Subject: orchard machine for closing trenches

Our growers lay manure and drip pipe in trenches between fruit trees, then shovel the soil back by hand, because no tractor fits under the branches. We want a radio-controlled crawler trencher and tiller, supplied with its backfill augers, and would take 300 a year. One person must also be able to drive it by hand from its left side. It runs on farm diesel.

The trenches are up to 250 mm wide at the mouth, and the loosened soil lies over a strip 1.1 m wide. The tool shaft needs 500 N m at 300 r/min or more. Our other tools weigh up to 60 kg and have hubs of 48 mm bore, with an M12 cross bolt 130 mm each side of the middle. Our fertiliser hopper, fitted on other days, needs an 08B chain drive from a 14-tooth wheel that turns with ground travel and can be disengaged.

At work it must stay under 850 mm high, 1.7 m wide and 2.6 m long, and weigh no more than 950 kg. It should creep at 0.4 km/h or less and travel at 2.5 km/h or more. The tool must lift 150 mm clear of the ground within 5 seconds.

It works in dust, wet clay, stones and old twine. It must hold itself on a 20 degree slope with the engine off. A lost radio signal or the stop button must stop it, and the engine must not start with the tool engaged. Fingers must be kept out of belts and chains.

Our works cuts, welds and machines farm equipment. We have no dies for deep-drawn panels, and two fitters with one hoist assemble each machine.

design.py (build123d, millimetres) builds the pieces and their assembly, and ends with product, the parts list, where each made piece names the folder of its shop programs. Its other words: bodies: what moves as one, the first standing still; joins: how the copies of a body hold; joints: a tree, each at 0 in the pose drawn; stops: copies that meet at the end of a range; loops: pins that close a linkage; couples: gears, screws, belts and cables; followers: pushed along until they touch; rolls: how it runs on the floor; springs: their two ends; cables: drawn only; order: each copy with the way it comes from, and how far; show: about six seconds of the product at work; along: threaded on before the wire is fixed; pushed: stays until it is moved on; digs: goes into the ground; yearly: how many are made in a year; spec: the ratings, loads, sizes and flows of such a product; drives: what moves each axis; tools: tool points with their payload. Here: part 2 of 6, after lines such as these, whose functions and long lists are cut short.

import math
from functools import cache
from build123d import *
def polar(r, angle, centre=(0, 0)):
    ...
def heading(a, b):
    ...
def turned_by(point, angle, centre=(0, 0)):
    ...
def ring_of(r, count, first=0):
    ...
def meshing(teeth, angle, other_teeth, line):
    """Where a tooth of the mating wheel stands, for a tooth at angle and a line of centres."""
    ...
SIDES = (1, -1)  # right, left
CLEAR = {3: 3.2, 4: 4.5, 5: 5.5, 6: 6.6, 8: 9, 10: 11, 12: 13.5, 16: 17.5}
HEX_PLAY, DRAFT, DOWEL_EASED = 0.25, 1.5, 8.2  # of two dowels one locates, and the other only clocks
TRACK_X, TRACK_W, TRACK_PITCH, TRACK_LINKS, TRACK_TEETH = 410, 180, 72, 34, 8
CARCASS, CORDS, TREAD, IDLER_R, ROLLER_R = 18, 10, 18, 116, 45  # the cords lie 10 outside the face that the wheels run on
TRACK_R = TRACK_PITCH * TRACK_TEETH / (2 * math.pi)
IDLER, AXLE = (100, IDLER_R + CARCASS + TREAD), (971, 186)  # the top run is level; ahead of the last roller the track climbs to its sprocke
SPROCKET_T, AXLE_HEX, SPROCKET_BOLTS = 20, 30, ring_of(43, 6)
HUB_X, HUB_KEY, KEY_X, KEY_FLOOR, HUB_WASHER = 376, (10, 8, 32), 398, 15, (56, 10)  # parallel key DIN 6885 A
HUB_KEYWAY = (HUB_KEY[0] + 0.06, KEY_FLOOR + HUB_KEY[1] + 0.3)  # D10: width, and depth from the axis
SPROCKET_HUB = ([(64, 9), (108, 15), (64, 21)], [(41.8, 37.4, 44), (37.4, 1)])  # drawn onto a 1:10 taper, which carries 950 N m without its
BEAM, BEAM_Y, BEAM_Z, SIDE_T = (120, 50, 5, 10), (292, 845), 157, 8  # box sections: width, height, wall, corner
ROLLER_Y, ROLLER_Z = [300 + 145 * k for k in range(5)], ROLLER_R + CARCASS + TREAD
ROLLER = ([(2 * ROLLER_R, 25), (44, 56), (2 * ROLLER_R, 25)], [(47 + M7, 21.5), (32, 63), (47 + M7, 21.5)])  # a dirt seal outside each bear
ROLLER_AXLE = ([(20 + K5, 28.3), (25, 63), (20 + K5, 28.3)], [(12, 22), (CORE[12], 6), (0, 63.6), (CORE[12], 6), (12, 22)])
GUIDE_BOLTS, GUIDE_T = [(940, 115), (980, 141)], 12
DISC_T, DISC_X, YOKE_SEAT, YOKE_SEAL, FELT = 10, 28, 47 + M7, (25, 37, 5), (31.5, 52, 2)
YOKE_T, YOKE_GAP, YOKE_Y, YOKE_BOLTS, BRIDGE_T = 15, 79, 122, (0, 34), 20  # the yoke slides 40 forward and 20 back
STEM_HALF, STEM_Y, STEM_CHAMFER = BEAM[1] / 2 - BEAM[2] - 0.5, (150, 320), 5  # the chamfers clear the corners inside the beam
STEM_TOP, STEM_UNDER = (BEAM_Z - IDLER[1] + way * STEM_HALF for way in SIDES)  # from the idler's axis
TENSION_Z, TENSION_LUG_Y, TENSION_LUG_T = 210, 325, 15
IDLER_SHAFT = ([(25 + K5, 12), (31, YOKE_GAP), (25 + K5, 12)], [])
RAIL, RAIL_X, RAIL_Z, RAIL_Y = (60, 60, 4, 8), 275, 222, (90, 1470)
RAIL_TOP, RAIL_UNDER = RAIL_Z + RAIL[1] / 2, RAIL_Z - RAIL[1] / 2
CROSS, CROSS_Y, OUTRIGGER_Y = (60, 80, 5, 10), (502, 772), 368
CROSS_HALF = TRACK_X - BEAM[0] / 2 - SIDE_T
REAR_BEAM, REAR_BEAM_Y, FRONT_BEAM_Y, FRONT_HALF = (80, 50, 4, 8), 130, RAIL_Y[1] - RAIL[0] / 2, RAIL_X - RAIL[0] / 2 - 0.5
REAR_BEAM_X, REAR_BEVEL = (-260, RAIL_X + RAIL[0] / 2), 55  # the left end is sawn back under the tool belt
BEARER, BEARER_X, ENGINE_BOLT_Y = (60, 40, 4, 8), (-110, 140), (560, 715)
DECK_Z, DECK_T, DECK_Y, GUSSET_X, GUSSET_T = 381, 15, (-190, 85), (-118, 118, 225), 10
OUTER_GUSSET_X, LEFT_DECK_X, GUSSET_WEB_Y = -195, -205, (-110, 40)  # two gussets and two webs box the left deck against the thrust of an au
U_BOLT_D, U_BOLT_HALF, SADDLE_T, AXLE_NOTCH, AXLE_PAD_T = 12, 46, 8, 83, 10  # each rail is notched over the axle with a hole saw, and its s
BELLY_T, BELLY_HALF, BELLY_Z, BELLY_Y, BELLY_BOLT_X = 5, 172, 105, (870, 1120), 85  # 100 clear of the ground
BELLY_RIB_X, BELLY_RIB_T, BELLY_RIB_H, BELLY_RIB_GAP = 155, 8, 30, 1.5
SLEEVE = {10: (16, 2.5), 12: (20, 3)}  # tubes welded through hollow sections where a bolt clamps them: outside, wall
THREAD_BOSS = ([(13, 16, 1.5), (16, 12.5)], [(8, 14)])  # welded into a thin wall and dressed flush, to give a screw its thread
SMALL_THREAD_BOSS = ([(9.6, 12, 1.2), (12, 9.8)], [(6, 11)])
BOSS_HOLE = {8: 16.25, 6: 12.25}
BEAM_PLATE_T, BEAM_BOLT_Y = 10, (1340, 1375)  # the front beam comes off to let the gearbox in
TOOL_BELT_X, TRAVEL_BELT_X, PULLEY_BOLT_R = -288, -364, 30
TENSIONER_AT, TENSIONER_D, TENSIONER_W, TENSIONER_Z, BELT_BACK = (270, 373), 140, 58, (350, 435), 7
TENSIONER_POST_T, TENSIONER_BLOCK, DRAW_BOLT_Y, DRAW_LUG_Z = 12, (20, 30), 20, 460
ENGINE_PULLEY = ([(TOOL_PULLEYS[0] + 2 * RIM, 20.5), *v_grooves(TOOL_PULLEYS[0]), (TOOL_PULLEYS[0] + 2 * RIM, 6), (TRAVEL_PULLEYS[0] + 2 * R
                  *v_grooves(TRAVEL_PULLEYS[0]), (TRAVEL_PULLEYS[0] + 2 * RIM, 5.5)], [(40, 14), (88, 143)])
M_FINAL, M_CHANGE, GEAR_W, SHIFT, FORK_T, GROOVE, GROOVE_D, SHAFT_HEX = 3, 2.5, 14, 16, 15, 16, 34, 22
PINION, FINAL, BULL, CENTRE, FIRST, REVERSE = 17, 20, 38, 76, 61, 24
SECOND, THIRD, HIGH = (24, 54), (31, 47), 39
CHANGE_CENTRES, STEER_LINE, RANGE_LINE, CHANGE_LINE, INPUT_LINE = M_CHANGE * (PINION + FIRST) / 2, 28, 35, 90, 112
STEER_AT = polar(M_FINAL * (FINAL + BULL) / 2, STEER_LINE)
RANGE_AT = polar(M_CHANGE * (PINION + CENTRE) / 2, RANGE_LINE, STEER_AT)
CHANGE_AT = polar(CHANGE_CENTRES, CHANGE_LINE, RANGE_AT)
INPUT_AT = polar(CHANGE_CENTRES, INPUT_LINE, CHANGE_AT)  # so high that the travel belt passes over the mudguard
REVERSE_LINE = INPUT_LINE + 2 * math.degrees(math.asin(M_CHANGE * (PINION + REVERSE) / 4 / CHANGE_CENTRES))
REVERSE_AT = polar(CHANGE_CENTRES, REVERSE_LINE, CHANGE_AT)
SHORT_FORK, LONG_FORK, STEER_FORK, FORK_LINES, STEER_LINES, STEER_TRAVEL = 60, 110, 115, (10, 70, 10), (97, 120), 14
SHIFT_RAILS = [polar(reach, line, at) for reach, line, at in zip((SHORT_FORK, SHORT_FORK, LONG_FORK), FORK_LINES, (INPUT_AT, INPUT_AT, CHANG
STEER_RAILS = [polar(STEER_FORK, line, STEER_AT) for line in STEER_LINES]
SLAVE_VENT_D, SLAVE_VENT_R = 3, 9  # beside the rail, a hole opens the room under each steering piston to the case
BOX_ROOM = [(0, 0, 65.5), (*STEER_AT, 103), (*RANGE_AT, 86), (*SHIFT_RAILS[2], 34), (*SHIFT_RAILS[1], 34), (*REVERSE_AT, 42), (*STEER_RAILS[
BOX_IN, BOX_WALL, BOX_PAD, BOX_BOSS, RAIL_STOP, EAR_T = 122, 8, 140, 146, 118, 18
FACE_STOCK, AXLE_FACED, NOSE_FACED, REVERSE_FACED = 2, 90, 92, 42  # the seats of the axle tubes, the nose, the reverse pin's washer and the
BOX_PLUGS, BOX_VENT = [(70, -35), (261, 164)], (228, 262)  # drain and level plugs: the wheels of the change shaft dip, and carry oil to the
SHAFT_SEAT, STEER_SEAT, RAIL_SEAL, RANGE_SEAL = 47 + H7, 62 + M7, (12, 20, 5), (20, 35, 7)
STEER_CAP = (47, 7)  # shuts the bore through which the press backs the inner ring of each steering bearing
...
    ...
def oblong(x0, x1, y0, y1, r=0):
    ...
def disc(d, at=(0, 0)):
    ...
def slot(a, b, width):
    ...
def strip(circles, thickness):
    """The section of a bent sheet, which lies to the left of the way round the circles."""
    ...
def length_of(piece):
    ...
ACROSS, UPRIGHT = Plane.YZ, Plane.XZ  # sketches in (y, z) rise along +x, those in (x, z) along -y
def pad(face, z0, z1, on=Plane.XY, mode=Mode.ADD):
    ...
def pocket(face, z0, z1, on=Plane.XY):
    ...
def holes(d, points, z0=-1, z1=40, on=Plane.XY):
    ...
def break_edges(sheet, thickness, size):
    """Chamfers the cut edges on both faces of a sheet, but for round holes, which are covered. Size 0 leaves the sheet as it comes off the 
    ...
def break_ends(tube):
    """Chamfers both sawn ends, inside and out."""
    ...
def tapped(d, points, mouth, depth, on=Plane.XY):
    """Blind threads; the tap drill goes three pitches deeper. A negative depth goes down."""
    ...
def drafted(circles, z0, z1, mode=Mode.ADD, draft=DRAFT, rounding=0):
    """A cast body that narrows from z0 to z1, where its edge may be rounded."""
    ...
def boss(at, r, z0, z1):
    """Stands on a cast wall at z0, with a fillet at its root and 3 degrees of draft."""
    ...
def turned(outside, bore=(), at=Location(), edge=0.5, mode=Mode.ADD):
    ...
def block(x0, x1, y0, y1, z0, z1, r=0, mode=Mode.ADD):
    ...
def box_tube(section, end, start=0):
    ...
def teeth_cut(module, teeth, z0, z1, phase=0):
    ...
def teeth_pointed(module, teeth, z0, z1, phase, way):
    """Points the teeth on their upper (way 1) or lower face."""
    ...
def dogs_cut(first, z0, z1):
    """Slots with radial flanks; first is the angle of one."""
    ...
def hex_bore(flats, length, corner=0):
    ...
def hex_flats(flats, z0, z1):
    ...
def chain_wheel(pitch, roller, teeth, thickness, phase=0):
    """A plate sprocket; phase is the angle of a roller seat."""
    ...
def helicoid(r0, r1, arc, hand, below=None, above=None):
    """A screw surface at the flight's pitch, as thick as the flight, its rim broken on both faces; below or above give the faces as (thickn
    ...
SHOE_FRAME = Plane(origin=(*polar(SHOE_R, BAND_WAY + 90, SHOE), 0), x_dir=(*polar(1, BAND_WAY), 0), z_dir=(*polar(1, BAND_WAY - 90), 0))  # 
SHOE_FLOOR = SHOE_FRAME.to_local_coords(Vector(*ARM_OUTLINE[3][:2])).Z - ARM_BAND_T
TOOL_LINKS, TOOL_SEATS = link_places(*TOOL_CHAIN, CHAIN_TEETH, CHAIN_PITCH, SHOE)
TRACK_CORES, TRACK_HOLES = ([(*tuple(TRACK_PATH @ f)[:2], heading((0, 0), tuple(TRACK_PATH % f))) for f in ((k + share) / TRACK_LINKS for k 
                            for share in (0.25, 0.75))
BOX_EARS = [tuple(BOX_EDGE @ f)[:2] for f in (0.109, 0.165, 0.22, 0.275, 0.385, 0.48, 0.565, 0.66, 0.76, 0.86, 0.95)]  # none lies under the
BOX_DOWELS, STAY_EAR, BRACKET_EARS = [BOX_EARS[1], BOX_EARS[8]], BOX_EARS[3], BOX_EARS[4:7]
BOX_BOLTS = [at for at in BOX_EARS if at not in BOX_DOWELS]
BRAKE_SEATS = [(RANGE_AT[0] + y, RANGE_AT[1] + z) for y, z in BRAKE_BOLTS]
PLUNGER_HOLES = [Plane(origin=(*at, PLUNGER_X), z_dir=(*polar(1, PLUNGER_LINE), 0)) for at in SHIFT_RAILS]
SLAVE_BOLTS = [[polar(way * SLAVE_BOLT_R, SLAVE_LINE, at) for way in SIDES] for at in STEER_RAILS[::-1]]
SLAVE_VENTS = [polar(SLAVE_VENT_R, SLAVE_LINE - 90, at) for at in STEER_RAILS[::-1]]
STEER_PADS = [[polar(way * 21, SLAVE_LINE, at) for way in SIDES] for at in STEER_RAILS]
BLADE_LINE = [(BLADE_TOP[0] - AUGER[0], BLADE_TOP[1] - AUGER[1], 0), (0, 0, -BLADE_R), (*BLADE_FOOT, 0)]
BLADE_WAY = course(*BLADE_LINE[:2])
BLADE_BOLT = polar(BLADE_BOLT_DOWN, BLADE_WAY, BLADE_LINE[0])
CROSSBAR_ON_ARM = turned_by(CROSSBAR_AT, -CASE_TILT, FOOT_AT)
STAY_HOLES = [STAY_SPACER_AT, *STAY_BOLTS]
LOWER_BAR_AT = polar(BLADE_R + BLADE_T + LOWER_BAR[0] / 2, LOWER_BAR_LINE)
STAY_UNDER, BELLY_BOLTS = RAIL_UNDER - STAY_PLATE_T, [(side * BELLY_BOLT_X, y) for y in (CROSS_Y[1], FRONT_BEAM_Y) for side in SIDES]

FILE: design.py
CRANK_SWING = [math.degrees(math.asin((TURRET_AT[0] - x) / CRANK_R)) for x in (CRANK_PIN_X, CRANK_PIN_X + TOOL_SHIFT)]
CRANK_DETENTS = [polar(CRANK_DETENT_R, 90 + way * (CRANK_SWING[0] - CRANK_SWING[1]) / 2) for way in SIDES]
CRANK_DETENT_AT = polar(CRANK_DETENT_R, 90 + sum(CRANK_SWING) / 2, TURRET_AT)
FEED_FORK = math.dist(FEED, FEED_ROD)
SLEEVE_HOLE, U_BOLT_Y = {bolt: d + 0.25 for bolt, (d, wall) in SLEEVE.items()}, [AXLE[0] + way * U_BOLT_HALF for way in SIDES]
U_BOLT_TOP = RAIL_TOP + AXLE_PAD_T + 20 - AXLE[1]


# ---- Frame: S235 tube and plate, MIG welded in a jig
def make_rail(side=1):
    """Lies along z from the rear end; x points to the left of the machine, y up."""
    with BuildPart() as p:
        box_tube(RAIL, RAIL_Y[1] - RAIL_Y[0])
        top = Plane(origin=(0, 0, -RAIL_Y[0]), x_dir=(1, 0, 0), z_dir=(0, -1, 0))
        holes(AXLE_NOTCH, [(AXLE[1] - RAIL_Z, AXLE[0] - RAIL_Y[0])], -40, 40, ACROSS)
        holes(CLEAR[12], [(0, y) for y in U_BOLT_Y], -40, 40, top)
        holes(SLEEVE_HOLE[10], [(0, y) for y in BEAM_BOLT_Y], -40, 40, top)
        holes(BOSS_HOLE[8], [(side * RAIL_X - x, y) for x, y, z in FOOT_SCREWS if z == RAIL_TOP and abs(x - side * RAIL_X) < 20], -40, 0, top)
        if side > 0:
            holes(BOSS_HOLE[8], [(0, y - RAIL_Y[0]) for y in TRAY_BOLT_Y + TANK_BOLT_Y], -40, 0, ACROSS)
        else:
            holes(BOSS_HOLE[8], [(0, y - RAIL_Y[0]) for y in MUDGUARD_BOLT_Y], 0, 40, ACROSS)
        break_ends(p.part)
    return p.part


def make_right_rail():
    return make_rail(1)


def make_left_rail():
    return make_rail(-1)


def make_cross_member():
    with BuildPart() as p:
        box_tube(CROSS, 2 * CROSS_HALF)
        holes(BOSS_HOLE[8], [(0, CROSS_HALF + side * BELLY_BOLT_X) for side in SIDES], 0, 60, UPRIGHT)  # for the belly plate's bosses, or open as drains
    return p.part


def make_outrigger():
    with BuildPart() as p:
        box_tube(CROSS, CROSS_HALF - RAIL_X + RAIL[0] / 2)
    return p.part


def make_rear_beam():
    """Lies along z; its bevel passes through the origin."""
    back = REAR_BEAM[1] / 2 * math.tan(math.radians(REAR_BEVEL))
    with BuildPart() as p:
        box_tube(REAR_BEAM, REAR_BEAM_X[1] - REAR_BEAM_X[0], -back)
        pocket(outline([(-REAR_BEAM[1] / 2, -back), (REAR_BEAM[1] / 2, -back), (REAR_BEAM[1] / 2, back)]), -50, 50, ACROSS)
        holes(BOSS_HOLE[8], [(y - REAR_BEAM_Y, x - REAR_BEAM_X[0]) for x, y, z in FOOT_SCREWS if z == REAR_TOP], -40, 0, UPRIGHT)
    return p.part


def make_front_beam():
    half = FRONT_HALF
    with BuildPart() as p:
        box_tube(RAIL, 2 * half)
        holes(BOSS_HOLE[8], [(y - FRONT_BEAM_Y, x + half) for x, y, z in FOOT_SCREWS if z == RAIL_TOP and abs(x) < half], -40, 0, UPRIGHT)
    return p.part


def make_beam_plate():
    inner, outer, front = RAIL_X - RAIL[0] / 2, RAIL_X + RAIL[0] / 2 - 5, RAIL_Y[1] - 5
    with BuildPart() as p:
        pad(outline([(inner, BEAM_BOLT_Y[0] - 22, 8), (outer, BEAM_BOLT_Y[0] - 22, 8), (outer, front, 8), (inner - 70, front, 8), (inner - 70, front - 50, 8)]), 0, BEAM_PLATE_T)
        holes(CLEAR[10], [(RAIL_X, y) for y in BEAM_BOLT_Y])
    return p.part


def make_engine_bearer():
    start = CROSS_Y[0] - CROSS[0] / 2
    with BuildPart() as p:
        box_tube(BEARER, CROSS_Y[1] - CROSS_Y[0] + CROSS[0])
        holes(SLEEVE_HOLE[12], [(0, y - start) for y in ENGINE_BOLT_Y], -30, 30, UPRIGHT)
    return p.part


def sleeve(bolt, length):
    d, wall = SLEEVE[bolt]
    with BuildPart() as p:
        pad(disc(d), 0, length)
        holes(d - 2 * wall, [(0, 0)], 0, length)
    return p.part


def make_beam_sleeve():
    return sleeve(10, RAIL[1])


def make_engine_sleeve():
    return sleeve(12, BEARER[1])


def make_crossbar_sleeve():
    return sleeve(10, CROSSBAR[1])


def make_arm_boss():
    return round_piece(ARM_BOSS)


def make_stay_spacer():
    return round_piece(STAY_SPACER)


def make_lug_boss():
    return round_piece(LUG_BOSS)


def make_thread_boss():
    return round_piece(THREAD_BOSS)


def make_small_thread_boss():
    return round_piece(SMALL_THREAD_BOSS)


def make_track_beam():
    with BuildPart() as p:
        box_tube(BEAM, BEAM_Y[1] - BEAM_Y[0])
    return p.part


def side_plate(front):
    """A plate with a lobe under each roller axle; front is its outline ahead of the rollers."""
    pad(outline([(ROLLER_Y[0], 72), *front, (BEAM_Y[0] + 4, front[-1][1], 6), (BEAM_Y[0] + 4, 90)]), 0, SIDE_T)
    pad([disc(54, (y, ROLLER_Z)) for y in ROLLER_Y], 0, SIDE_T)
    holes(CLEAR[12], [(y, ROLLER_Z) for y in ROLLER_Y])


def make_inner_plate(edge=EDGE_BREAK):
    with BuildPart() as p:
        side_plate([(ROLLER_Y[-1] + 25, 72, 5), (ROLLER_Y[-1] + 25, RAIL_UNDER + 6, 20)])
        break_edges(p.part, SIDE_T, edge)
    return p.part


def make_outer_plate(edge=EDGE_BREAK):
    with BuildPart() as p:
        side_plate([(ROLLER_Y[-1] + 25, 72, 20), (1015, 143, 15), (1000, 165, 15)])
        holes(CLEAR[10], GUIDE_BOLTS)
        break_edges(p.part, SIDE_T, edge)
    return p.part


def make_track_guide():
    with BuildPart() as p:
        pad(slot(GUIDE_BOLTS[0], GUIDE_BOLTS[-1], 36), 0, GUIDE_T)
        holes(10, GUIDE_BOLTS)
    return p.part


def make_tension_lug():
    foot = BEAM_Z + BEAM[1] / 2 - TENSION_Z
    with BuildPart() as p:
        pad(hull([(-35, foot, 0), (35, foot, 0), (0, 0, 22)]), 0, TENSION_LUG_T)
        holes(16.4, [(0, 0)])
    return p.part


def gusset(edge, *waist):
    under, rear = DECK_Z - DECK_T, RAIL_Y[0]
    with BuildPart() as p:
        pad(outline([(DECK_Y[0] + 15, under), (DECK_Y[0] + 15, under - 25, 8), *waist, (50, 218, 40), (rear + 75, 218, 8), (rear + 75, RAIL_TOP),
                     (rear, RAIL_TOP), (rear, under - 15, 4), (rear - 15, under)]), 0, GUSSET_T)
        break_edges(p.part, GUSSET_T, edge)
    return p.part


def make_gusset(edge=EDGE_BREAK):
    return gusset(edge)


def make_outer_gusset(edge=EDGE_BREAK):
    """Its lower edge passes over the underside of the clutch guard"""
    return gusset(edge, (-10, 298, 30))


def make_gusset_web():
    with BuildPart() as p:
        block(OUTER_GUSSET_X + GUSSET_T / 2, GUSSET_X[0] - GUSSET_T / 2, DECK_Z - DECK_T - 36, DECK_Z - DECK_T, 0, GUSSET_T, 3)
    return p.part


def make_right_deck(edge=EDGE_BREAK):
    with BuildPart() as p:
        pad(outline([(PILLOW_X, DECK_Y[0], 5), (482, DECK_Y[0], 10), (482, -70, 20), (290, DECK_Y[1], 20), (PILLOW_X, DECK_Y[1], 5)]), 0, DECK_T)
        holes(12, [(PILLOW_X + PILLOW_W / 2, PIVOT[0] + way * PILLOW_BOLT) for way in SIDES])
        holes(10, FEED_BOLTS)
        break_edges(p.part, DECK_T, edge)
    return p.part


def make_left_deck():
    with BuildPart() as p:
        block(LEFT_DECK_X, -PILLOW_X, *DECK_Y, 0, DECK_T, 5)
        holes(12, [(-PILLOW_X - PILLOW_W / 2, PIVOT[0] + way * PILLOW_BOLT) for way in SIDES])
    return p.part


def make_ram_lug():
    reach = CROSS_Y[0] - CROSS[0] / 2 - RAM_BASE[0]
    with BuildPart() as p:
        pad(hull([(reach, -13, 0), (reach, 47, 0), (0, 0, 26)]), 0, LUG_T)
        holes(RAM_PIN_D + 0.2, [(0, 0)])
    return p.part


def make_gearbox_stay():
    """Carries the belly plate, and the eye bolt that takes the gearbox's torque and swings it about its axle to tighten the belt"""
    x, y, half = EAR_T + STAY_EYE_W / 2, AXLE[0] + STAY_EAR[0], BELLY_BOLT_X + 20
    rear, front = FRONT_BEAM_Y - 22, FRONT_BEAM_Y + 22
    with BuildPart() as p:
        pad(outline([(x - 30, y - 28, 10), (x + 30, y - 28, 10), (half, rear, 8), (half, front, 8), (-half, front, 8), (-half, rear, 8)]), 0, STAY_PLATE_T)
        pocket(slot((x, y - 9), (x, y + 9), CLEAR[10]), 0, STAY_PLATE_T)
        holes(8, BELLY_BOLTS[2:])
    return p.part


BELLY_LINE = [(FRONT_BEAM_Y + 22, STAY_UNDER), (FRONT_BEAM_Y - 28, STAY_UNDER, 3 * BELLY_T), (BELLY_Y[1], BELLY_Z, 2 * BELLY_T), (BELLY_Y[0], BELLY_Z, 2 * BELLY_T),
              (CROSS_Y[1] + CROSS[0] / 2, RAIL_UNDER - CROSS[1], 3 * BELLY_T), (CROSS_Y[1] - 22, RAIL_UNDER - CROSS[1])]


def make_belly_plate(edge=EDGE_BREAK):
    """A skid under the travel gearbox"""
    with BuildPart() as p:
        pad(strip(corners(BELLY_LINE, False), BELLY_T), -BELLY_HALF, BELLY_HALF, ACROSS)
        holes(CLEAR[10], BELLY_BOLTS, 0, RAIL_UNDER)
        break_edges(p.part, BELLY_T, edge)
    return p.part


def make_belly_rib(edge=EDGE_BREAK):
    """Keeps the skid off the gearbox when the machine rides on a stone; its nose lies under the front beam"""
    rear, top, nose = polar(4, heading(BELLY_LINE[4], BELLY_LINE[3]), BELLY_LINE[4]), BELLY_Z + BELLY_RIB_H, RAIL_UNDER - BELLY_RIB_GAP
    with BuildPart() as p:
        pad(outline([rear, *BELLY_LINE[3::-1], (BELLY_LINE[0][0], nose, 4), (FRONT_BEAM_Y - 90, nose, 60), (BELLY_Y[1] - 30, top, 60), (rear[0], top, 6)]), 0, BELLY_RIB_T)
        break_edges(p.part, BELLY_RIB_T, edge)
    return p.part


def make_axle_saddle():
    """Welded to each side of a rail; takes the pull of the track and the rail's bending"""
    half = [(95, 12, 6), (95, 55, 15), (45, 100, 25)]
    with BuildPart() as p:
        pad(outline([*half, *((-u, v, r) for u, v, r in half[::-1])]), 0, SADDLE_T)
        holes(AXLE_TUBE[0][2][0] + 0.4, [(0, 0)])
    return p.part


def make_axle_pad():
    """Lies on the rail between its saddles, under the nuts of the U bolt"""
    half = RAIL[0] / 2
    with BuildPart() as p:
        block(-half, half, -U_BOLT_HALF - 20, U_BOLT_HALF + 20, 0, AXLE_PAD_T, 3)
        holes(CLEAR[12], ring_of(U_BOLT_HALF, 2, 90))
    return p.part


def make_control_shelf():
    half = CONTROL_FEET + 16
    with BuildPart() as p:
        block(-half, half, -CONTROL_BOX[1] / 2, CONTROL_BOX[1] / 2, 0, SHELF_T, 8)
        block(25 - half, half - 25, -35, 10, 0, SHELF_T, 10, Mode.SUBTRACT)
        holes(6, ring_of(CONTROL_FEET, 2))
    return p.part


def make_tensioner_post():
    """Welded to the inside of the left rail; the tensioner's bolt slides in its slot"""
    with BuildPart() as p:
        block(-32, 36, RAIL_UNDER + 12, DRAW_LUG_Z + 2 * LUG_T, 0, TENSIONER_POST_T, 8)
        pocket(slot(*[(0, z) for z in TENSIONER_Z], CLEAR[16]), 0, TENSIONER_POST_T)
    return p.part


def make_draw_lug():
    half = TENSIONER_BLOCK[0] / 2
    with BuildPart() as p:
        pad(outline([(-half, -15), (half + 6, -2, 6), (half + 6, 34, 6), (-half, 34)]), 0, LUG_T)
        holes(CLEAR[10], [(0, DRAW_BOLT_Y)])
    return p.part


def make_tensioner_block():
    """The nut of the tensioner's bolt, which the draw bolt lifts"""
    thickness, height = TENSIONER_BLOCK
    with BuildPart() as p:
        block(-17, DRAW_BOLT_Y + 12, -height / 2, height / 2, 0, thickness, 4)
        holes(16, [(0, 0)])
        holes(10, [(DRAW_BOLT_Y, thickness / 2)], -height, height, UPRIGHT)
    return p.part


def make_u_bolt():
    with BuildPart() as p:
        path = Wire(lap([(-U_BOLT_HALF, U_BOLT_TOP, 0), (0, 0, U_BOLT_HALF), (U_BOLT_HALF, U_BOLT_TOP, 0)], closed=False))
        sweep(Plane(origin=(-U_BOLT_HALF, U_BOLT_TOP, 0), z_dir=(0, -1, 0)) * disc(U_BOLT_D), path)
    return p.part


# ---- Running gear
def round_piece(sizes):
    with BuildPart() as p:
        turned(*sizes)
    return p.part


def make_roller():
    return round_piece(ROLLER)


def make_roller_axle():
    return round_piece(ROLLER_AXLE)


def make_track_sprocket():
    first = heading(AXLE, max(TRACK_HOLES))
    with BuildPart() as p:
        pad(disc(2 * (TRACK_R - CORDS)), 0, SPROCKET_T)
        pad([hull([(*a, 17), (*b, 6)]) for a, b in zip(ring_of(TRACK_R - 19, TRACK_TEETH, first), ring_of(TRACK_R + 6, TRACK_TEETH, first))], 0, SPROCKET_T)
        holes(SPROCKET_HUB[0][2][0] + 0.3, [(0, 0)])
        holes(CLEAR[10], SPROCKET_BOLTS)
    return p.part


def make_sprocket_hub():
    w, reach = HUB_KEYWAY
    with BuildPart() as p:
        turned(*SPROCKET_HUB)
        block(0, reach, -w / 2, w / 2, 0, length_of(SPROCKET_HUB), mode=Mode.SUBTRACT)
        holes(10, SPROCKET_BOLTS)
    return p.part


def make_hub_washer():
    with BuildPart() as p:
        pad(disc(HUB_WASHER[0]), 0, HUB_WASHER[1])
        holes(CLEAR[16], [(0, 0)])
    return p.part


def make_idler_disc():
    with BuildPart() as p:
        pad(disc(2 * IDLER_R), 0, DISC_T)
        holes(52, ring_of(66, 5))
        holes(31.3, [(0, 0)])
    return p.part


def make_idler_shaft():
    return round_piece(IDLER_SHAFT)


FEED_AXLE_FLATS = [(FEED_HEX, length_of(FEED_AXLE) - 5.7, length_of(FEED_AXLE))]


def make_feed_axle():
    with BuildPart() as p:
        turned(*FEED_AXLE)
        hex_flats(*FEED_AXLE_FLATS[0])
    return p.part


def yoke_blank(side):
    front = YOKE_Y + BRIDGE_T
    points = [(0, -36), (70, STEM_UNDER, 30), (STEM_Y[1], STEM_UNDER, 4), (STEM_Y[1], STEM_TOP, 4), (front, STEM_TOP), (front, 48, 6), (YOKE_Y - 6, 48, 10), (70, 24, 30), (0, 36)]
    return (outline([(u, side * v, *r) for u, v, *r in points][::side]) + disc(72)).faces()[0]


def stem_chamfers(side):
    """Where the two chamfers of the stem run out, just beyond its edges."""
    return sorted(side * v for v in (STEM_UNDER - 1, STEM_TOP + 1))


def make_yoke_arm(side=1):
    """Slides in the track beam; the bearing goes in from z = 0, its dirt seal from the other face."""
    deep = STEM_CHAMFER + 1
    with BuildPart() as p:
        pad(yoke_blank(side), 0, YOKE_T)
        for v in stem_chamfers(side):
            pocket(outline([(v, YOKE_T - deep), (v + deep, YOKE_T), (v - deep, YOKE_T)]), STEM_Y[0], STEM_Y[1] + 1, ACROSS)
            with Locations((STEM_Y[0], v, YOKE_T - deep / 2)):
                Cone(0, deep, deep, mode=Mode.SUBTRACT)
        holes(YOKE_SEAT, [(0, 0)], 0, 12)
        holes(YOKE_SEAL[1], [(0, 0)])
        holes(CLEAR[10], [(YOKE_Y + BRIDGE_T / 2, side * v) for v in YOKE_BOLTS])
    return p.part


def make_right_yoke_arm():
    return make_yoke_arm(1)


def make_left_yoke_arm():
    return make_yoke_arm(-1)


def make_yoke_bridge():
    half, screw = YOKE_GAP / 2, TENSION_Z - IDLER[1]
    with BuildPart() as p:
        pad(outline([(-half, -14), (half, -14), (half, screw + 20, 20), (-half, screw + 20, 20)]), 0, BRIDGE_T)
        holes(16, [(0, screw)])
        for side in SIDES:
            tapped(10, [(v, BRIDGE_T / 2) for v in YOKE_BOLTS], side * half, -side * 19, ACROSS)
    return p.part


def make_end_washer(d=44, screw=12):
    with BuildPart() as p:
        pad(disc(d), 0, 5)
        holes(CLEAR[screw], [(0, 0)])
    return p.part


def make_small_end_washer():
    return make_end_washer(30, 8)


def make_engine_pulley():
    with BuildPart() as p:
        turned(*ENGINE_PULLEY)
        holes(CLEAR[12], ring_of(PULLEY_BOLT_R, 3), -1, 15)
    return p.part

# ---- Travel gearbox
def gearbox_casting(side):
    """One half, open at z = 0, as it leaves the sand with 2 mm of stock on the joint and on the seats."""
    z = lambda depth: side * depth
    floor = BOX_IN + BOX_WALL
    drafted([(x, y, r + BOX_WALL) for x, y, r in BOX_ROOM], z(-2), z(floor), rounding=8)
    for at in BOX_EARS:
        with Locations(Pos(*at, z(-2)) * Rot(180 * (side < 0), 0, 0)):
            Cone(14, 13, EAR_T + 2, align=(Align.CENTER, Align.CENTER, Align.MIN))
    drafted(BOX_ROOM, z(-2), z(BOX_IN), Mode.SUBTRACT, rounding=4)
    for at, r in (((0, 0), 54), (INPUT_AT, 45), (REVERSE_AT, 20)):
        boss(at, r, z(floor), z(BOX_BOSS + FACE_STOCK))
    for at, r in ((STEER_AT, 42), (RANGE_AT, 38), (CHANGE_AT, 38)):
        boss(at, r, z(floor), z(BOX_BOSS + 3))
    for at in BRAKE_SEATS * (side > 0):
        boss(at, 12, floor, BRAKE_X + 2)
    for at in SHIFT_RAILS + ([*BOX_PLUGS, BOX_VENT] if side > 0 else []):
        boss(at, 18, z(floor), z(BOX_PAD))
    for ends in STEER_PADS:
        drafted([(*at, 20) for at in ends], z(floor - 1), z(BOX_PAD + FACE_STOCK), draft=3)
    for at, r, depth in [((0, 0), 52, 102), (STEER_AT, 55, 108), *[(at, 17, RAIL_STOP - 2) for at in stopped_rails(side)],
                         *([(REVERSE_AT, 17, -FIRST_X - 2)] if side < 0 else [])]:
        boss(at, r, z(BOX_IN), z(depth))


def sealed_rails(side):
    """The rails that pass out through this half; the other steering rail ends in its cylinder."""
    return [*SHIFT_RAILS, STEER_RAILS[side < 0]]


def stopped_rails(side):
    """The rails whose shoulders meet a boss in this half; the other steering rail has its spring here."""
    return [*SHIFT_RAILS, STEER_RAILS[side > 0]]


def faced_bosses(side):
    """Diameter and place of each face that the shoulder of a tube, or a washer, bears on."""
    return [(AXLE_FACED, (0, 0))] + [(NOSE_FACED, INPUT_AT), (REVERSE_FACED, REVERSE_AT)] * (side < 0)


def gearbox_half(side):
    span = lambda a, b: sorted((side * a, side * b))
    with BuildPart() as p:
        gearbox_casting(side)
        pocket(disc(1200), *span(-3, 0))
        pocket([disc(d, at) for d, at in faced_bosses(side)], *span(BOX_BOSS, 150))
        pocket([slot(*ends, 42) for ends in STEER_PADS], *span(BOX_PAD, 150))
        holes(74, [(0, 0)], *span(90, 150))
        holes(80, [STEER_AT], *span(90, BOX_IN))
        holes(STEER_SEAT, [STEER_AT], *span(110, BOX_IN + 16))
        holes(STEER_CAP[0], [STEER_AT], *span(110, 150))
        seats = [RANGE_AT, CHANGE_AT] + [INPUT_AT] * (side > 0)
        holes(SHAFT_SEAT, seats, *span(110, BOX_IN + 14))
        holes(34, seats, *span(110, BOX_IN + 16))
        holes(36, stopped_rails(side), *span(110, RAIL_STOP))
        holes(36, [STEER_RAILS[side < 0]], *span(110, SPRING_SEAT))
        holes(12, SHIFT_RAILS + STEER_RAILS, *span(110, 150))
        holes(RAIL_SEAL[1], sealed_rails(side), *span(BOX_PAD - RAIL_SEAL[2], 150))
        holes(8, SLAVE_BOLTS[side < 0], *span(110, 150))
        holes(SLAVE_VENT_D, [SLAVE_VENTS[side < 0]], *span(110, 150))
        holes(8, BOX_DOWELS[:1], *span(0, 20))
        holes(8 if side > 0 else DOWEL_EASED, BOX_DOWELS[1:], *span(0, 20))
        holes(CLEAR[8] if side > 0 else 8, BOX_BOLTS, *span(0, 20))
        if side > 0:
            holes(16, BOX_PLUGS, *span(110, 150))
            holes(12, [BOX_VENT], *span(110, 150))
            holes(REVERSE_SEAT, [REVERSE_AT], 110, BOX_IN + 15)
            holes(RANGE_SEAL[1], [RANGE_AT], BOX_IN, BRAKE_X)
            holes(40, BRAKE_SEATS, BRAKE_X, BRAKE_X + 3)
            tapped(8, BRAKE_SEATS, BRAKE_X, -17)
            for wall in PLUNGER_HOLES:
                holes(10, [(0, 0)], 20, 50, wall)
        else:
            holes(64, [INPUT_AT], *span(110, 150))
            holes(36, [REVERSE_AT], *span(100, -FIRST_X + 0.3))
            holes(REVERSE_SEAT, [REVERSE_AT], *span(100, 150))
    return p.part


def make_right_case():
    return gearbox_half(1)


def make_left_case():
    return gearbox_half(-1)


def gear(sizes, cuts, flats=None, points=()):
    """A turned blank with a row of teeth for each of cuts: (module, teeth, from, to, phase); points: (row, face) of the teeth that enter a mesh."""
    turned(*sizes)
    if flats:
        hex_bore(flats, length_of(sizes))
    for cut in cuts:
        teeth_cut(*cut)
    for row, way in points:
        teeth_pointed(*cuts[row], way)


def gear_piece(*args, **words):
    with BuildPart() as p:
        gear(*args, **words)
    return p.part


TOP_PHASES = (meshing(THIRD[1], 0, THIRD[0], INPUT_LINE), meshing(SECOND[1], 0, SECOND[0], INPUT_LINE))
FIRST_WHEEL_TEETH, SECOND_WHEEL_TEETH, THIRD_WHEEL_TEETH, HIGH_WHEEL_TEETH = ([(M_CHANGE, z, 0, GEAR_W, 0)] for z in (FIRST, SECOND[1], THIRD[1], HIGH))
FIRST_SLIDER_TEETH = [(M_CHANGE, PINION, 0, GEAR_W, FIRST_PHASE)]
TOP_SLIDER_TEETH = [(M_CHANGE, THIRD[0], 0, GEAR_W, TOP_PHASES[0]), (M_CHANGE, SECOND[0], 30, 44, TOP_PHASES[1])]
RANGE_SLIDER_TEETH = [(M_CHANGE, PINION, 0, GEAR_W, meshing(FIRST, 0, PINION, CHANGE_LINE)), (M_CHANGE, HIGH, 30, 44, meshing(HIGH, 0, HIGH, CHANGE_LINE))]
REVERSE_GEAR_TEETH = [(M_CHANGE, PINION, 0, GEAR_W, meshing(FIRST, 0, PINION, REVERSE_LINE)),
                      (M_CHANGE, REVERSE, 32, 46, meshing(PINION, FIRST_PHASE, REVERSE, heading(INPUT_AT, REVERSE_AT)))]
CENTRE_WHEEL_TEETH, STEER_SLEEVE_TEETH, BULL_GEAR_TEETH = [(M_CHANGE, CENTRE, 9, 35, 0)], [(M_FINAL, FINAL, 10, 50, 0)], [(M_FINAL, BULL, 0, 26, 0)]
IDLER_PHASE = meshing(TOOL_TEETH[2], 0, TOOL_TEETH[1], heading(COUNTER_AT, TOOL_IDLER_AT))
TOOL_WHEEL_TEETH, TOOL_IDLER_TEETH = [(M_TOOL, TOOL_TEETH[2], 2, 30, 0)], [(M_TOOL, TOOL_TEETH[1], 0, 30, IDLER_PHASE)]
TOOL_PINION_TEETH = [(M_TOOL, TOOL_TEETH[0], 0, 30, meshing(TOOL_TEETH[1], IDLER_PHASE, TOOL_TEETH[0], heading(TOOL_IDLER_AT, (0, 0))))]
LOWER_FACE, UPPER_FACE, OUTER_FACES, REVERSE_FACE = [(0, -1)], [(0, 1)], [(0, -1), (1, 1)], [(1, -1)]


def make_first_wheel():
    with BuildPart() as p:
        gear(FIRST_WHEEL, FIRST_WHEEL_TEETH, SHAFT_HEX, LOWER_FACE)
        holes(CLEAR[6], WEB_HOLES)
    return p.part


def make_second_wheel():
    return gear_piece(SECOND_WHEEL, SECOND_WHEEL_TEETH, SHAFT_HEX, LOWER_FACE)


def make_third_wheel():
    return gear_piece(THIRD_WHEEL, THIRD_WHEEL_TEETH, SHAFT_HEX, UPPER_FACE)


def make_high_wheel():
    return gear_piece(HIGH_WHEEL, HIGH_WHEEL_TEETH, RANGE_HEX, UPPER_FACE)


def make_first_slider():
    return gear_piece(FIRST_SLIDER, FIRST_SLIDER_TEETH, SHAFT_HEX, LOWER_FACE)


def make_top_slider():
    return gear_piece(TOP_SLIDER, TOP_SLIDER_TEETH, SHAFT_HEX, OUTER_FACES)


def make_range_slider():
    return gear_piece(RANGE_SLIDER, RANGE_SLIDER_TEETH, SHAFT_HEX, OUTER_FACES)


def make_reverse_gear():
    with BuildPart() as p:
        gear(REVERSE_GEAR, REVERSE_GEAR_TEETH, points=REVERSE_FACE)
        holes(OIL_HOLE, [(0, length_of(REVERSE_GEAR) / 2)], -20, 20, UPRIGHT)
    return p.part


def make_bull_gear():
    return gear_piece(BULL_GEAR, BULL_GEAR_TEETH, AXLE_HEX)


def make_centre_wheel():
    with BuildPart() as p:
        gear(CENTRE_WHEEL, CENTRE_WHEEL_TEETH)
        holes(CLEAR[6], WEB_HOLES)
        for z in (0, length_of(CENTRE_WHEEL) - DOG_H):
            dogs_cut(0, z, z + DOG_H)
    return p.part


def make_steering_sleeve():
    """Dogs toward the centre wheel, a brake cone toward the case."""
    with BuildPart() as p:
        gear(STEER_SLEEVE, STEER_SLEEVE_TEETH)
        dogs_cut(180 / DOGS, 0, DOG_H + 0.5)
    return p.part


def make_brake_ring():
    return round_piece(BRAKE_RING)


def make_reverse_pin():
    return round_piece(REVERSE_PIN)


def make_steering_shaft():
    return round_piece(STEER_SHAFT)


def spacer(sizes):
    with BuildPart() as p:
        turned(*sizes, edge=0.1)
    return p.part


def make_thrust_ring():
    return spacer(THRUST_RING)


def make_short_spacer():
    return spacer(SHORT_SPACER)


def make_middle_spacer():
    return spacer(MIDDLE_SPACER)


def make_long_spacer():
    return spacer(LONG_SPACER)


def make_range_spacer():
    return spacer(RANGE_SPACER)


def hex_shaft(sizes, flats):
    with BuildPart() as p:
        turned(*sizes)
        for zone in flats:
            hex_flats(*zone)
    return p.part


LAY_SHAFT_FLATS = [(SHAFT_HEX, 13.8, 13.8 + 2 * BOX_IN - 0.2)]
RANGE_STEPS = [sum(length for d, length in RANGE_SHAFT[0][:k + 1]) for k in range(len(RANGE_SHAFT[0]))]
RANGE_SHAFT_FLATS = [(SHAFT_HEX, *RANGE_STEPS[:2]), (RANGE_HEX, RANGE_STEPS[1], length_of(CHANGE_SHAFT) / 2 + HIGH_X + GEAR_W), (BRAKE_HEX, *RANGE_STEPS[-2:])]
RANGE_SHAFT_TEETH = [(M_CHANGE, PINION, *RANGE_STEPS[2:4], meshing(CENTRE, SLEEVE_PHASE, PINION, RANGE_LINE))]
INPUT_SHAFT_FLATS = [(SHAFT_HEX, 0, CLUTCH_HEX_X - INPUT_END), (SHAFT_HEX, 277, 516.8)]
HALF_SHAFT_FLATS, HALF_SHAFT_X = [(AXLE_HEX, 0, 43.7)], BULL_X + 0.3
KEY_ENDS = [(0, KEY_X - HALF_SHAFT_X - way * (HUB_KEY[2] - HUB_KEY[0]) / 2) for way in SIDES]
TOOL_INPUT_FLATS = [(TOOL_CLUTCH_HEX, 0, 101.7), (TOOL_HEX, 230.7, 424.5)]
TOOL_COUNTER_FLATS = [(TOOL_HEX, 16.8, 16.8 + 2 * CASE_SEAT - 0.2)]
TOOL_SHAFT_FLATS = [(FOOT_HEX, 165.1, 234.9)]
FEED_SHAFT_FLATS = [(FEED_HEX, 0, 5.7), (SHAFT_HEX, 149.7, 245.7)]


def make_change_shaft():
    return hex_shaft(CHANGE_SHAFT, LAY_SHAFT_FLATS)


def make_range_shaft():
    """Its pinion drives the centre wheel; the high wheel stands against the end of the larger hexagon."""
    with BuildPart() as p:
        gear(RANGE_SHAFT, RANGE_SHAFT_TEETH)
        for zone in RANGE_SHAFT_FLATS:
            hex_flats(*zone)
    return p.part


def make_input_shaft():
    return hex_shaft(INPUT_SHAFT, INPUT_SHAFT_FLATS)


def make_half_shaft():
    with BuildPart() as p:
        turned(*HALF_SHAFT)
        hex_flats(*HALF_SHAFT_FLATS[0])
        pocket(slot(*KEY_ENDS, HUB_KEY[0]), KEY_FLOOR, 30, ACROSS)
    return p.part


def make_axle_tube():
    return round_piece(AXLE_TUBE)


def make_nose_tube():
    d, depth = COIL_KEY
    with BuildPart() as p:
        turned(*NOSE_TUBE)
        mouth = Pos(0, -NOSE_TUBE[0][1][0] / 2, -COIL_SCREW_X - BOX_IN) * Rot(-90, 0, 0)
        turned([(d, depth), (d, 0.1, 0.3 * d)], at=mouth, edge=0.01, mode=Mode.SUBTRACT)
    return p.part


def make_first_rail():
    return round_piece(FIRST_RAIL)


def make_top_rail():
    return round_piece(TOP_RAIL)


def make_range_rail():
    return round_piece(RANGE_RAIL)


def make_rail_arm():
    with BuildPart() as p:
        pad(hull([(0, 0, 11), (RAIL_ARM, 0, 8)]), 0, 6)
        holes(CLEAR[6], [(0, 0)])
        holes(CLEAR[5], [(RAIL_ARM, 0)])
    return p.part


def make_steering_rail():
    return round_piece(STEER_RAIL)


def fork(reach, thickness, rail, groove=GROOVE_D, hub=18):
    """The groove's axis is the origin, the rail's is parallel to it at x = reach."""
    r = groove / 2
    with BuildPart() as p:
        pad(hull([(-5, -r - 7, 3), (8, 2 - r, 12), (reach, 0, hub), (8, r - 2, 12), (-5, r + 7, 3)]), 0, thickness)
        pocket(slot((-30, 0), (0, 0), groove + 0.8), 0, thickness)
        holes(rail, [(reach, 0)])
    return p.part


def make_short_fork():
    return fork(SHORT_FORK, FORK_T, 16.3)


def make_long_fork():
    return fork(LONG_FORK, FORK_T, 16.3)


def make_steering_fork():
    return fork(STEER_FORK, FORK_T, 23.3, SLEEVE_GROOVE_D, 24)


def make_steering_spring():
    with BuildPart() as p:
        pad(disc(STEER_SPRING["outer"]), 0, STEER_SPRING["fitted_length"])
        holes(STEER_SPRING["outer"] - 2 * STEER_SPRING["wire"], [(0, 0)])
    return p.part


# ---- Tool gearbox, lift and chain arm
REAR_FACE = Plane(origin=(CASE_REAR, 0, -CASE_SPLIT), x_dir=(0, 0, 1), z_dir=(-1, 0, 0))  # sketches in (x, v)
TOP_FACE = Plane(origin=(0, CASE_TOP, -CASE_SPLIT), x_dir=(0, 0, 1), z_dir=(0, 1, 0))  # sketches in (x, u)
TURRET_SEAT = (TURRET_AT[0] - 55, TURRET_AT[0] + 41, TURRET_AT[1] - 72, TURRET_AT[1] + 78)
TURRET_SCREWS = [(TURRET_AT[0] + x, TURRET_AT[1] + u) for x, u in TURRET_BOLTS]


def tool_case_casting():
    """Open at z = 0, with 2 mm of stock on the joint."""
    drafted(corners(CASE_BODY), 2, -CASE_DEPTH, rounding=3)
    drafted(corners(CASE_RIM), 2, -16)
    drafted([(*EAR_AT, 26), (EAR_AT[0] + 30, -140, 8), (EAR_AT[0] - 50, -140, 8)], 2, -EAR_W)
    drafted(corners(CASE_ROOM), 2, 9 - CASE_DEPTH, Mode.SUBTRACT, rounding=4)
    for at, top in (((0, 0), CASE_BOSS + 2), (COUNTER_AT, CASE_BOSS - 1)):
        boss(at, 50, -CASE_DEPTH, -CASE_SPLIT - top)
        boss(at, 46, 9 - CASE_DEPTH, -CASE_SPLIT - CASE_SEAT - 2)
    boss(TOOL_IDLER_AT, 20, -CASE_DEPTH, 1 - CASE_SPLIT - CASE_BOSS)
    boss(TOOL_IDLER_AT, 18, 9 - CASE_DEPTH, IDLER_FACE - CASE_SPLIT + 2)


def make_tool_case():
    seat = -CASE_SPLIT - CASE_SEAT
    with BuildPart() as p:
        tool_case_casting()
        pocket(disc(1200), 0, 3)
        pocket(disc(1200), 0, 10, REAR_FACE)
        holes(120, [(0, 0)], -170, -CASE_SPLIT - CASE_BOSS)
        pocket(oblong(TURRET_SEAT[0] - 4, TURRET_SEAT[1] + 2, TURRET_SEAT[2] - 4, TURRET_SEAT[3] + 4, 11), 0, 10, TOP_FACE)
        pocket(oblong(*CHAIN_WINDOW, 11), -26, 0, REAR_FACE)
        holes(74, [(0, 0)], -170, -120)
        holes(COUNTER_SEAT, [COUNTER_AT], seat - 17, -120)
        holes(40, [TOOL_IDLER_AT], IDLER_FACE - CASE_SPLIT, -120)
        holes(18, [TOOL_IDLER_AT], -170, -120)
        holes(54, [COUNTER_AT], seat - 19, -120)
        holes(RAM_PIN_D, [EAR_AT], -40, 1)
        tapped(8, COVER_BOLTS, 0, -15.5)
        holes(8, COVER_DOWELS, -12, 0)
        tapped(10, FLANGE_BOLTS + FLANGE_SCREWS, 0, -15, REAR_FACE)
        holes(6, TURRET_SCREWS, -12, 0, TOP_FACE)
        holes(8, [CRANK_DETENT_AT], -12, 10, TOP_FACE)
        holes(27, [TURRET_AT], -12, 0, TOP_FACE)
        holes(15, [BREATHER_AT], -12, 0, TOP_FACE)
    return p.part


def tool_cover_casting():
    drafted(corners([(max(u, CASE_REAR), v, r) for u, v, r in CASE_RIM]), -2, COVER_T)
    for at, top in (((0, 0), CASE_BOSS + 2), (COUNTER_AT, CASE_BOSS - 1)):
        boss(at, 52, COVER_T, top - CASE_SPLIT)
    drafted([(0, 0, 7), (*COUNTER_AT, 7)], COVER_T - 1, COVER_T + 7, draft=3)


def make_tool_cover():
    with BuildPart() as p:
        tool_cover_casting()
        pocket(disc(1200), -3, 0)
        holes(120, [(0, 0)], CASE_BOSS - CASE_SPLIT, 30)
        holes(74, [(0, 0)])
        holes(COUNTER_SEAT, [COUNTER_AT], 0, 17 + CASE_SEAT - CASE_SPLIT)
        holes(54, [COUNTER_AT], 0, 19 + CASE_SEAT - CASE_SPLIT)
        holes(CLEAR[8], COVER_BOLTS)
        holes(16, [TOOL_LEVEL])
        holes(8, COVER_DOWELS[1:])
        holes(DOWEL_EASED, COVER_DOWELS[:1])
    return p.part


def make_trunnion():
    return round_piece(TRUNNION)


def pillow_casting():
    base = DECK_Z - PIVOT[1]
    top = base + PILLOW_FOOT + 2
    half = [(92, base + 0.5, 3), (92, top - 3, 3), (62, top + 5, -5)]
    drafted([*half, (0, 0, PILLOW_R), *((-x, y, r) for x, y, r in half[::-1])], 0, PILLOW_W)


def make_pillow_block():
    base = DECK_Z - PIVOT[1]
    seats = [(way * PILLOW_BOLT, PILLOW_W / 2) for way in SIDES]
    with BuildPart() as p:
        pillow_casting()
        pocket(disc(400), -base, 10 - base, UPRIGHT)
        holes(88, [(0, 0)], -1, 60)
        holes(26, seats, -base - PILLOW_FOOT - 5, -base - PILLOW_FOOT, UPRIGHT)
        holes(CLEAR[12], seats, 30, 70, UPRIGHT)
        holes(6, [(0, NIPPLE_Z)], -60, 0, UPRIGHT)
    return p.part


def make_pillow_bush():
    with BuildPart() as p:
        turned(*PILLOW_BUSH)
        holes(5, [(0, NIPPLE_Z)], -60, 0, UPRIGHT)
    return p.part


def make_ram_pin():
    return round_piece(RAM_PIN)


def make_tool_input_shaft():
    return hex_shaft(TOOL_INPUT, TOOL_INPUT_FLATS)


def make_tool_countershaft():
    return hex_shaft(TOOL_COUNTER, TOOL_COUNTER_FLATS)


def make_tool_pinion():
    return gear_piece(TOOL_PINION, TOOL_PINION_TEETH, TOOL_HEX, LOWER_FACE)


def make_tool_wheel():
    return gear_piece(TOOL_WHEEL, TOOL_WHEEL_TEETH, TOOL_HEX)


def make_tool_idler():
    return gear_piece(TOOL_IDLER, TOOL_IDLER_TEETH, points=UPPER_FACE)


def make_tool_idler_pin():
    return round_piece(IDLER_PIN)


def make_counter_spacer():
    return round_piece(COUNTER_SPACER)


def make_foot_spacer():
    return round_piece(FOOT_SPACER)


def sprocket(pitch, roller, teeth, thickness, phase, flats, corner=0):
    with BuildPart() as p:
        chain_wheel(pitch, roller, teeth, thickness, phase)
        hex_bore(flats, thickness, corner)
    return p.part


def make_top_sprocket():
    return sprocket(CHAIN_PITCH, CHAIN_ROLLER, CHAIN_TEETH[0], CHAIN_T, TOOL_SEATS[0], TOOL_HEX, QUENCH_R)


def make_foot_sprocket():
    return sprocket(CHAIN_PITCH, CHAIN_ROLLER, CHAIN_TEETH[1], CHAIN_T, TOOL_SEATS[1], FOOT_HEX, QUENCH_R)


def make_chain_shoe():
    """Runs on the rollers, between the chain's plates; its top is the origin"""
    with BuildPart() as p:
        pad(disc(2 * SHOE_R, (0, -SHOE_R)), 0, CHAIN_T)
        pad(oblong(-SHOE_W / 2, SHOE_W / 2, -SHOE_H, 1, 4), 0, CHAIN_T, mode=Mode.INTERSECT)
        turned([(10.5, SHOE_SOCKET), (10.5, 0.1, 3.1)], at=Pos(0, -SHOE_H, CHAIN_T / 2) * Rot(-90, 0, 0), edge=0.01, mode=Mode.SUBTRACT)
    return p.part


def make_turret_plate():
    with BuildPart() as p:
        block(*TURRET_SEAT, 0, TURRET_PLATE[2], 10)
        holes(CLEAR[6], TURRET_SCREWS)
        holes(TURRET[0][0][0] + 0.3, [TURRET_AT])
        holes(12, [BREATHER_AT])
    return p.part


def make_turret():
    return round_piece(TURRET)


def make_shift_spindle():
    with BuildPart() as p:
        turned(*SPINDLE)
        holes(6.1, [(0, CRANK_T / 2)], -20, 20, ACROSS)
    return p.part


def make_shift_crank():
    """Cross-pinned to its spindle, with a detent hole for neutral and one for drive"""
    with BuildPart() as p:
        pad(hull([(0, 0, 17), (0, CRANK_R, 12)]), 0, CRANK_T)
        pad(slot(*CRANK_DETENTS, 16), 0, CRANK_T)
        holes(TURRET[1][0][0], [(0, 0)])
        holes(PIN_SEAT[12], [(0, CRANK_R)])
        holes(DETENT_HOLE, CRANK_DETENTS)
        holes(PIN_SEAT[6], [(0, CRANK_T / 2)], -20, 20, ACROSS)
    return p.part


def make_shift_handle():
    with BuildPart() as p:
        sweep(ACROSS * disc(HANDLE_D), Wire(lap(corners(HANDLE_PATH, False), closed=False)))
    return p.part


def make_arm_flange():
    with BuildPart() as p:
        block(-CASE_SPLIT, CASE_SPLIT, -145, CASE_TOP, 0, FLANGE_T, 8)
        pocket(oblong(*CHAIN_WINDOW, 11), 0, FLANGE_T)
        holes(CLEAR[10], FLANGE_BOLTS + FLANGE_SCREWS)
    return p.part


def make_flange_rib():
    u, v = ARM_OUTLINE[0][:2]
    with BuildPart() as p:
        pad(outline([(u, v), (u, CASE_TOP - 3), polar(50, course(*ARM_OUTLINE[:2]), (u, v))]), 0, ARM_SIDE_T)
    return p.part


def arm_side_blank():
    return (hull(ARM_OUTLINE) - [disc(d, at) for d, places in ((ARM_BOSS_HOLE, STAY_BOLTS), (LUG_BOSS_HOLE, LUG_BOLTS)) for at in places]).faces()[0]


def arm_side(side):
    """Its outer face is the upper (side 1) or the lower one."""
    with BuildPart() as p:
        pad(arm_side_blank(), 0, ARM_SIDE_T)
        break_edges(p.part, ARM_SIDE_T, EDGE_BREAK)
        holes(FOOT_FACED_D, [FOOT_AT], *((FOOT_FACED, ARM_SIDE_T) if side > 0 else (0, ARM_SIDE_T - FOOT_FACED)))
        holes(FOOT_SEAT, [FOOT_AT])
        holes(8, [(FOOT_AT[0] + u, FOOT_AT[1] + v) for u, v in FOOT_BOLTS])
    return p.part


def make_right_arm_side():
    return arm_side(1)


def make_left_arm_side():
    return arm_side(-1)


def make_arm_band(edge=EDGE_BREAK):
    first, *middle, last = ARM_OUTLINE
    with BuildPart() as p:
        pad(strip([(*polar(1, course(first, middle[0]), first), 0), *middle, (*polar(-1, course(middle[-1], last), last), 0)], ARM_BAND_T), -ARM_W / 2, ARM_W / 2)
        holes(ARM_BOSS_HOLE, [(0, 0)], SHOE_FLOOR - 1, SHOE_FLOOR + 5, SHOE_FRAME)
        break_edges(p.part, ARM_BAND_T, edge)
    return p.part


def make_foot_housing():
    with BuildPart() as p:
        turned(*FOOT_HOUSING)
        holes(CLEAR[8], FOOT_BOLTS)
    return p.part

def make_dust_cup():
    return round_piece(DUST_CUP)


def make_tool_shaft():
    with BuildPart() as p:
        turned(*TOOL_SHAFT)
        hex_flats(*TOOL_SHAFT_FLATS[0])
        holes(12.5, [(0, length_of(TOOL_SHAFT) / 2 + side * AUGER_BOLT_X) for side in SIDES], -30, 30, UPRIGHT)
    return p.part


def make_skid():
    with BuildPart() as p:
        pad(outline([polar(92, 108) + (6,), polar(97, 146) + (20,), turned_by((105, -SKID_W * 0.75), SKID_LINE) + (20,), turned_by((SKID_L, -4), SKID_LINE) + (3,),
                     turned_by((SKID_L - 6, SKID_W - 4), SKID_LINE) + (3,), turned_by((100, SKID_W * 0.25), SKID_LINE) + (20,), polar(88, 194) + (6,), polar(40, 194), polar(40, 108)]), 0, SKID_T)
        holes(FOOT_SEAT + 2, [(0, 0)])
        holes(CLEAR[8], FOOT_BOLTS[2:4])
    return p.part


# ---- Backfiller
def make_auger_hub():
    with BuildPart() as p:
        turned(*AUGER_HUB)
        holes(12.5, [(0, AUGER_BOLT_X - AUGER_HUB_X)], -40, 40, UPRIGHT)
    return p.part


def make_auger_tube():
    with BuildPart() as p:
        pad(disc(AUGER_TUBE[0]), 0, AUGER_X[1] - AUGER_X[0])
        holes(AUGER_TUBE[0] - 2 * AUGER_TUBE[1], [(0, 0)], 0, AUGER_X[1])
        break_ends(p.part)
    return p.part


def flight(hand):
    with BuildPart() as p:
        add(helicoid(AUGER_TUBE[0] / 2 + 0.2, FLIGHT_R, FLIGHT_ARC, hand))
    return p.part


def make_right_flight():
    return flight(-1)


def make_left_flight():
    return flight(1)


def backing_plate(side, edge):
    """Rolled about the auger's axis, which is z."""
    face = Plane(origin=(*BLADE_BOLT, 0), x_dir=(0, 0, 1), z_dir=(*polar(1, BLADE_WAY + 90), 0))
    with BuildPart() as p:
        pad(strip(BLADE_LINE, BLADE_T), *sorted(side * x for x in BLADE_X))
        holes(CLEAR[10], [(side * x, 0) for x in BLADE_BOLT_X], -1, 5, face)
        break_edges(p.part, BLADE_T, edge)
    return p.part


def make_right_backing_plate(edge=EDGE_BREAK):
    return backing_plate(1, edge)


def make_left_backing_plate(edge=EDGE_BREAK):
    return backing_plate(-1, edge)


def make_crossbar():
    with BuildPart() as p:
        box_tube(CROSSBAR, 2 * CROSSBAR_HALF)
        holes(SLEEVE_HOLE[10], [(0, CROSSBAR_HALF + side * x) for x in BLADE_BOLT_X for side in SIDES], -30, 30, UPRIGHT)
        break_ends(p.part)
    return p.part


def make_crossbar_stay():
    down = BLADE_WAY - CASE_TILT
    under = polar(CROSSBAR[0] / 2, down, CROSSBAR_ON_ARM)
    rear, front = (polar(14, down + way * 90, under) for way in (-1, 1))
    with BuildPart() as p:
        pad(hull([(*rear, 0), (*STAY_HOLES[0], 15), (*polar(34, down - 20, under), -6), (*STAY_HOLES[1], 15), (*front, 0)]), 0, STAY_T)
        holes(CLEAR[10], STAY_HOLES)
    return p.part


def make_lower_bar():
    with BuildPart() as p:
        box_tube(LOWER_BAR, 2 * LOWER_BAR_HALF)
        break_ends(p.part)
    return p.part


def make_lower_bar_lug():
    at, half = turned_by(LOWER_BAR_AT, -CASE_TILT, FOOT_AT), LOWER_BAR[0] / 2 + 0.15
    with BuildPart() as p:
        pad(hull([(*LUG_BOLTS[0], 22), (*at, 46), (*LUG_BOLTS[1], 22)]), 0, LUG_T)
        pocket(Pos(*at) * Rot(0, 0, LOWER_BAR_LINE - CASE_TILT) * oblong(-half, half, -half, half, 5), 0, LUG_T)
        holes(CLEAR[16], LUG_BOLTS)
    return p.part


# ---- Hood frame, hood and guards
def post(z0, z1, *bores):
    """Each bore is (diameter, height above the floor)."""
    with BuildPart() as p:
        box_tube(POST, z1 - z0 - FOOT_T)
        for d, z in bores:
            holes(d, [(0, z - z0 - FOOT_T)], -POST[0], POST[0], UPRIGHT)
    return p.part


def make_right_post():
    return post(REAR_TOP, FENDER_TOP)


def make_left_post():
    return post(REAR_TOP, FENDER_TOP + 25, (BUSH_HOLE, CLUTCH_PIVOT[1]), (SENSOR_D + 0.5, SENSOR_AT[1]))


def make_front_post():
    return post(RAIL_TOP, FENDER_TOP)


def make_post_foot():
    with BuildPart() as p:
        pad(outline([(-48, -25, 4), (25, -25, 4), (25, 48, 4), (-14, 48, 8), (-48, 14, 8)]), 0, FOOT_T)
        holes(CLEAR[8], FOOT_HOLES)
        holes(8.5, [(0, 0)])  # drain
    return p.part


def make_side_rail():
    start = HOOD_Y[0] + HOOP_T
    with BuildPart() as p:
        box_tube(SIDE_RAIL, HOOD_Y[1] - HOOP_T - start)
        holes(BOSS_HOLE[6], [(0, y - start) for y in HOOD_SCREW_Y], 0, 20, ACROSS)
    return p.part


def hood_section(inset, foot):
    half, top = HOOD_HALF - inset, HOOD_TOP - inset
    return [(half, foot), (half, top, HOOD_R - inset), (-half, top, HOOD_R - inset), (-half, foot)]


def make_hoop():
    with BuildPart() as p:
        pad(outline(hood_section(HOOD_T, HOOP_FOOT)), 0, HOOP_T)
        block(-245, 245, 657, 722, 0, HOOP_T, 25, Mode.SUBTRACT)
        holes(6, PANEL_SCREWS)
        holes(BUSH_HOLE, [CLUTCH_PIVOT])
    return p.part


BATTEN_SCREWS = [(side * BATTEN_X, y) for side in SIDES for y in BATTEN_Y] + [(x, BATTEN_Y[0]) for x in CROSS_BATTEN_X]


def make_hood(edge=EDGE_BREAK):
    with BuildPart() as p:
        pad(strip(corners(hood_section(0, HOOD_HEM), False), HOOD_T), -HOOD_Y[1], -HOOD_Y[0], UPRIGHT)
        block(*WINDOW, 740, 760, 4, Mode.SUBTRACT)
        block(*HATCH, 740, 760, 15, Mode.SUBTRACT)
        holes(CLEAR[6], [(y, SIDE_RAIL_Z) for y in HOOD_SCREW_Y], -300, 300, ACROSS)
        holes(CLEAR[6], BATTEN_SCREWS, 740, 760)
        break_edges(p.part, HOOD_T, edge)
    return p.part


def batten(ends, screws):
    width, thickness = BATTEN
    with BuildPart() as p:
        block(*ends, -width / 2, width / 2, 0, thickness, 3)
        holes(6, [(x, 0) for x in screws])
    return p.part


def make_hood_batten():
    return batten((BATTEN_Y[0] - 15, BATTEN_Y[-1] + 15), BATTEN_Y)


def make_cross_batten():
    return batten((BATTEN[0] - BATTEN_X, BATTEN_X - BATTEN[0]), CROSS_BATTEN_X)


def make_hatch(edge=EDGE_BREAK):
    with BuildPart() as p:
        block(HATCH[0] - HATCH_LAP, HATCH[1] + HATCH_LAP, HATCH[2] - HATCH_LAP, HATCH[3] + HATCH_LAP, 0, HOOD_T, 15)
        holes(16.4, [LATCH_AT])
        break_edges(p.part, HOOD_T, edge)
    return p.part
